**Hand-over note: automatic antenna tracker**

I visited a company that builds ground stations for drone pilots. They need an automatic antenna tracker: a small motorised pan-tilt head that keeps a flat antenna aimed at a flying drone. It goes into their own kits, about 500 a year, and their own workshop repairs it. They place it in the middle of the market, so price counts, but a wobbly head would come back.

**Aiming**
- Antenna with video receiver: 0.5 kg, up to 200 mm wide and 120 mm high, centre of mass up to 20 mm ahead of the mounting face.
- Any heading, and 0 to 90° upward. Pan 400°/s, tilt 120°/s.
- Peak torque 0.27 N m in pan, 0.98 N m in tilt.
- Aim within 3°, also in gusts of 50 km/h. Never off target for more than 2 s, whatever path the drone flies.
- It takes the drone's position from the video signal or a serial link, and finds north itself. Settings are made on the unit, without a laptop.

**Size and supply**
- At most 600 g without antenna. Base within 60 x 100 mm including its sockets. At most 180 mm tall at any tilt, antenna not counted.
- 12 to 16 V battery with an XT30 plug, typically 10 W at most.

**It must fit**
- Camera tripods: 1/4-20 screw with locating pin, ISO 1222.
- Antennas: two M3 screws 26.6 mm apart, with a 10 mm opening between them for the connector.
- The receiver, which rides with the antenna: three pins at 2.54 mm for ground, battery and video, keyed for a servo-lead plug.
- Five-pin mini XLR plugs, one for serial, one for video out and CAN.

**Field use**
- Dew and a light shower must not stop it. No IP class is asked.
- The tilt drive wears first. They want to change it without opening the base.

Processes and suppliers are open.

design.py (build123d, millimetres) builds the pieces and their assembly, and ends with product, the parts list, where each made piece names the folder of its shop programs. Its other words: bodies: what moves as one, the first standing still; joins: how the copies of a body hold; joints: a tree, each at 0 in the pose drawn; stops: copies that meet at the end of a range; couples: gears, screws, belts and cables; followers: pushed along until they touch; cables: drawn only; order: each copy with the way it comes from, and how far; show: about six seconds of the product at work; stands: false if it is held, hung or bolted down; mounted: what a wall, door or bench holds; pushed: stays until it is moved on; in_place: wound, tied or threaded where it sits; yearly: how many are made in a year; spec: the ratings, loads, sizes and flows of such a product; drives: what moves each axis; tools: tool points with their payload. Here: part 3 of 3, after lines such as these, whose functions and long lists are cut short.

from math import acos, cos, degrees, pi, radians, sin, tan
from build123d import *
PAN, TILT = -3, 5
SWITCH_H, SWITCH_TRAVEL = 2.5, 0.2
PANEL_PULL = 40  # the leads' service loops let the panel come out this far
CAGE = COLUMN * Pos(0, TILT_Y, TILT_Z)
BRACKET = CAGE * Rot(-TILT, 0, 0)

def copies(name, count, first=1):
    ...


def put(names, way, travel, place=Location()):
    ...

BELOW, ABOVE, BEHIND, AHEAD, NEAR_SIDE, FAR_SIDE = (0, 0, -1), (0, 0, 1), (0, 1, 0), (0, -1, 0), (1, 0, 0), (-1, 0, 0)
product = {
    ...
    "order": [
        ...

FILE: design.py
        {"group": "cage", "steps": [
            {"put": ["Cage plate-2"]}, put(["Servo case-1", "Servo output-1"], NEAR_SIDE, 8, CAGE), put(copies("Servo screw", 4), FAR_SIDE, 10, CAGE),
            put(copies("Standoff", 2, 2), NEAR_SIDE, 8, CAGE), put(["Standoff screw-4", "Standoff screw-6"], FAR_SIDE, 8, CAGE),
            put("Cage plate-1", NEAR_SIDE, 8, CAGE), put(copies("Standoff screw", 2, 2), NEAR_SIDE, 8, CAGE)]},
        # The servo is plugged in with the cage held over the neck, and the rear standoff goes in last, over the two leads: a servo is changed without opening the base.
        put("Servo plug-1", BEHIND, 12, CAGE),
        put("@cage", ABOVE, 10),
        put(copies("Cage screw", 2), NEAR_SIDE, 10, CAGE),
        put(copies("Cage screw", 2, 3), FAR_SIDE, 10, CAGE),
        put("Standoff-1", BEHIND, 8, CAGE),
        put("Standoff screw-1", NEAR_SIDE, 8, CAGE),
        put("Standoff screw-5", FAR_SIDE, 8, CAGE),
        put("Horn-1", FAR_SIDE, 6, CAGE),
        put("Horn screw-1", FAR_SIDE, 10, CAGE),
        {"group": "idler", "steps": [{"put": ["Idler hub-1"]}, put(["Idler bearing outer ring-1", "Idler bearing inner ring-1"], NEAR_SIDE, 6, CAGE)]},
        put("Idler stub-1", NEAR_SIDE, 6, CAGE),
        put("@idler", NEAR_SIDE, 6, CAGE),
        put("Idler screw-1", NEAR_SIDE, 14, CAGE),
        put("Arm-2", FAR_SIDE, 8, CAGE),
        put(copies("Hub screw", 4, 5), FAR_SIDE, 10, CAGE),
        put("Antenna plate-1", AHEAD, 10, BRACKET),
        put(copies("Arm screw", 2, 3), FAR_SIDE, 10, CAGE),
        put("Arm-1", NEAR_SIDE, 8, CAGE),
        put([*copies("Hub screw", 4), *copies("Arm screw", 2)], NEAR_SIDE, 10, CAGE),
        {"group": "controller", "steps": [
            {"put": ["Main board-1"]}, put(["Harness header-1", "Video header-1", "Motor header-1", "Sensor header-1"], AHEAD, 8), put(["Switch body-1", "Switch plunger-1"], BEHIND, 6),
            put(["Switch body-2", "Switch plunger-2"], BEHIND, 6), put(["Display-1", "Power socket-1"], BEHIND, 8)]},
        # The round sockets are soldered once the board is screwed down; panel and board then come off as one, with four screws and four plugs.
        # The plugs go in with the panel held at the end of its pull. As it closes, the slack is drawn down beside the motor from below, and the lower shell covers it.
        {"group": "panel", "steps": [
            {"put": ["Panel-1"]}, put(copies("Round socket", 2), BEHIND, 14), put(copies("Socket screw", 4), BEHIND, 8), put(copies("Button", 2), AHEAD, 8), put("@controller", AHEAD, 12),
            put(copies("Board screw", 4), AHEAD, 8), put(["Harness plug-1", "Video plug-1", "Motor plug-1", "Sensor plug-1"], AHEAD, 10)]},
        put("@panel", BEHIND, PANEL_PULL),
        put(copies("Panel screw", 2, 3), BEHIND, 12),
        {"group": "floor", "steps": [{"put": ["Lower shell-1"]}, put("Tripod insert-1", BELOW, 10), put(copies("Shell dowel", 2), ABOVE, 8)]},
        put("@floor", BELOW, 36),
        put(copies("Shell screw", 4), BELOW, 38),
        put(copies("Panel screw", 2), BEHIND, 12),
    ],
    "show": [
        {"move": {"right button": SWITCH_TRAVEL, "tilt": -TILT}, "seconds": 0.4},
        {"move": {"right button": 0, "pan": -70, "tilt": 20}, "seconds": 1.1},
        {"move": {"pan": 50, "tilt": 80}, "seconds": 1.5},
        {"move": {"pan": 150, "tilt": 30}, "seconds": 1.5},
        {"move": {"pan": 0, "tilt": 0}, "seconds": 1.5},
    ],
    "stands": False,
    "mounted": ["Lower shell-1"],
    "spec": {"grams": 470, "volts": 16, "watts": 10, "mates": [["Tripod insert-1", "1/4-20"]],
             "loads": [{"joint": "pan", "newton_metres": 0.27}, {"joint": "tilt", "newton_metres": 0.98}]},
}
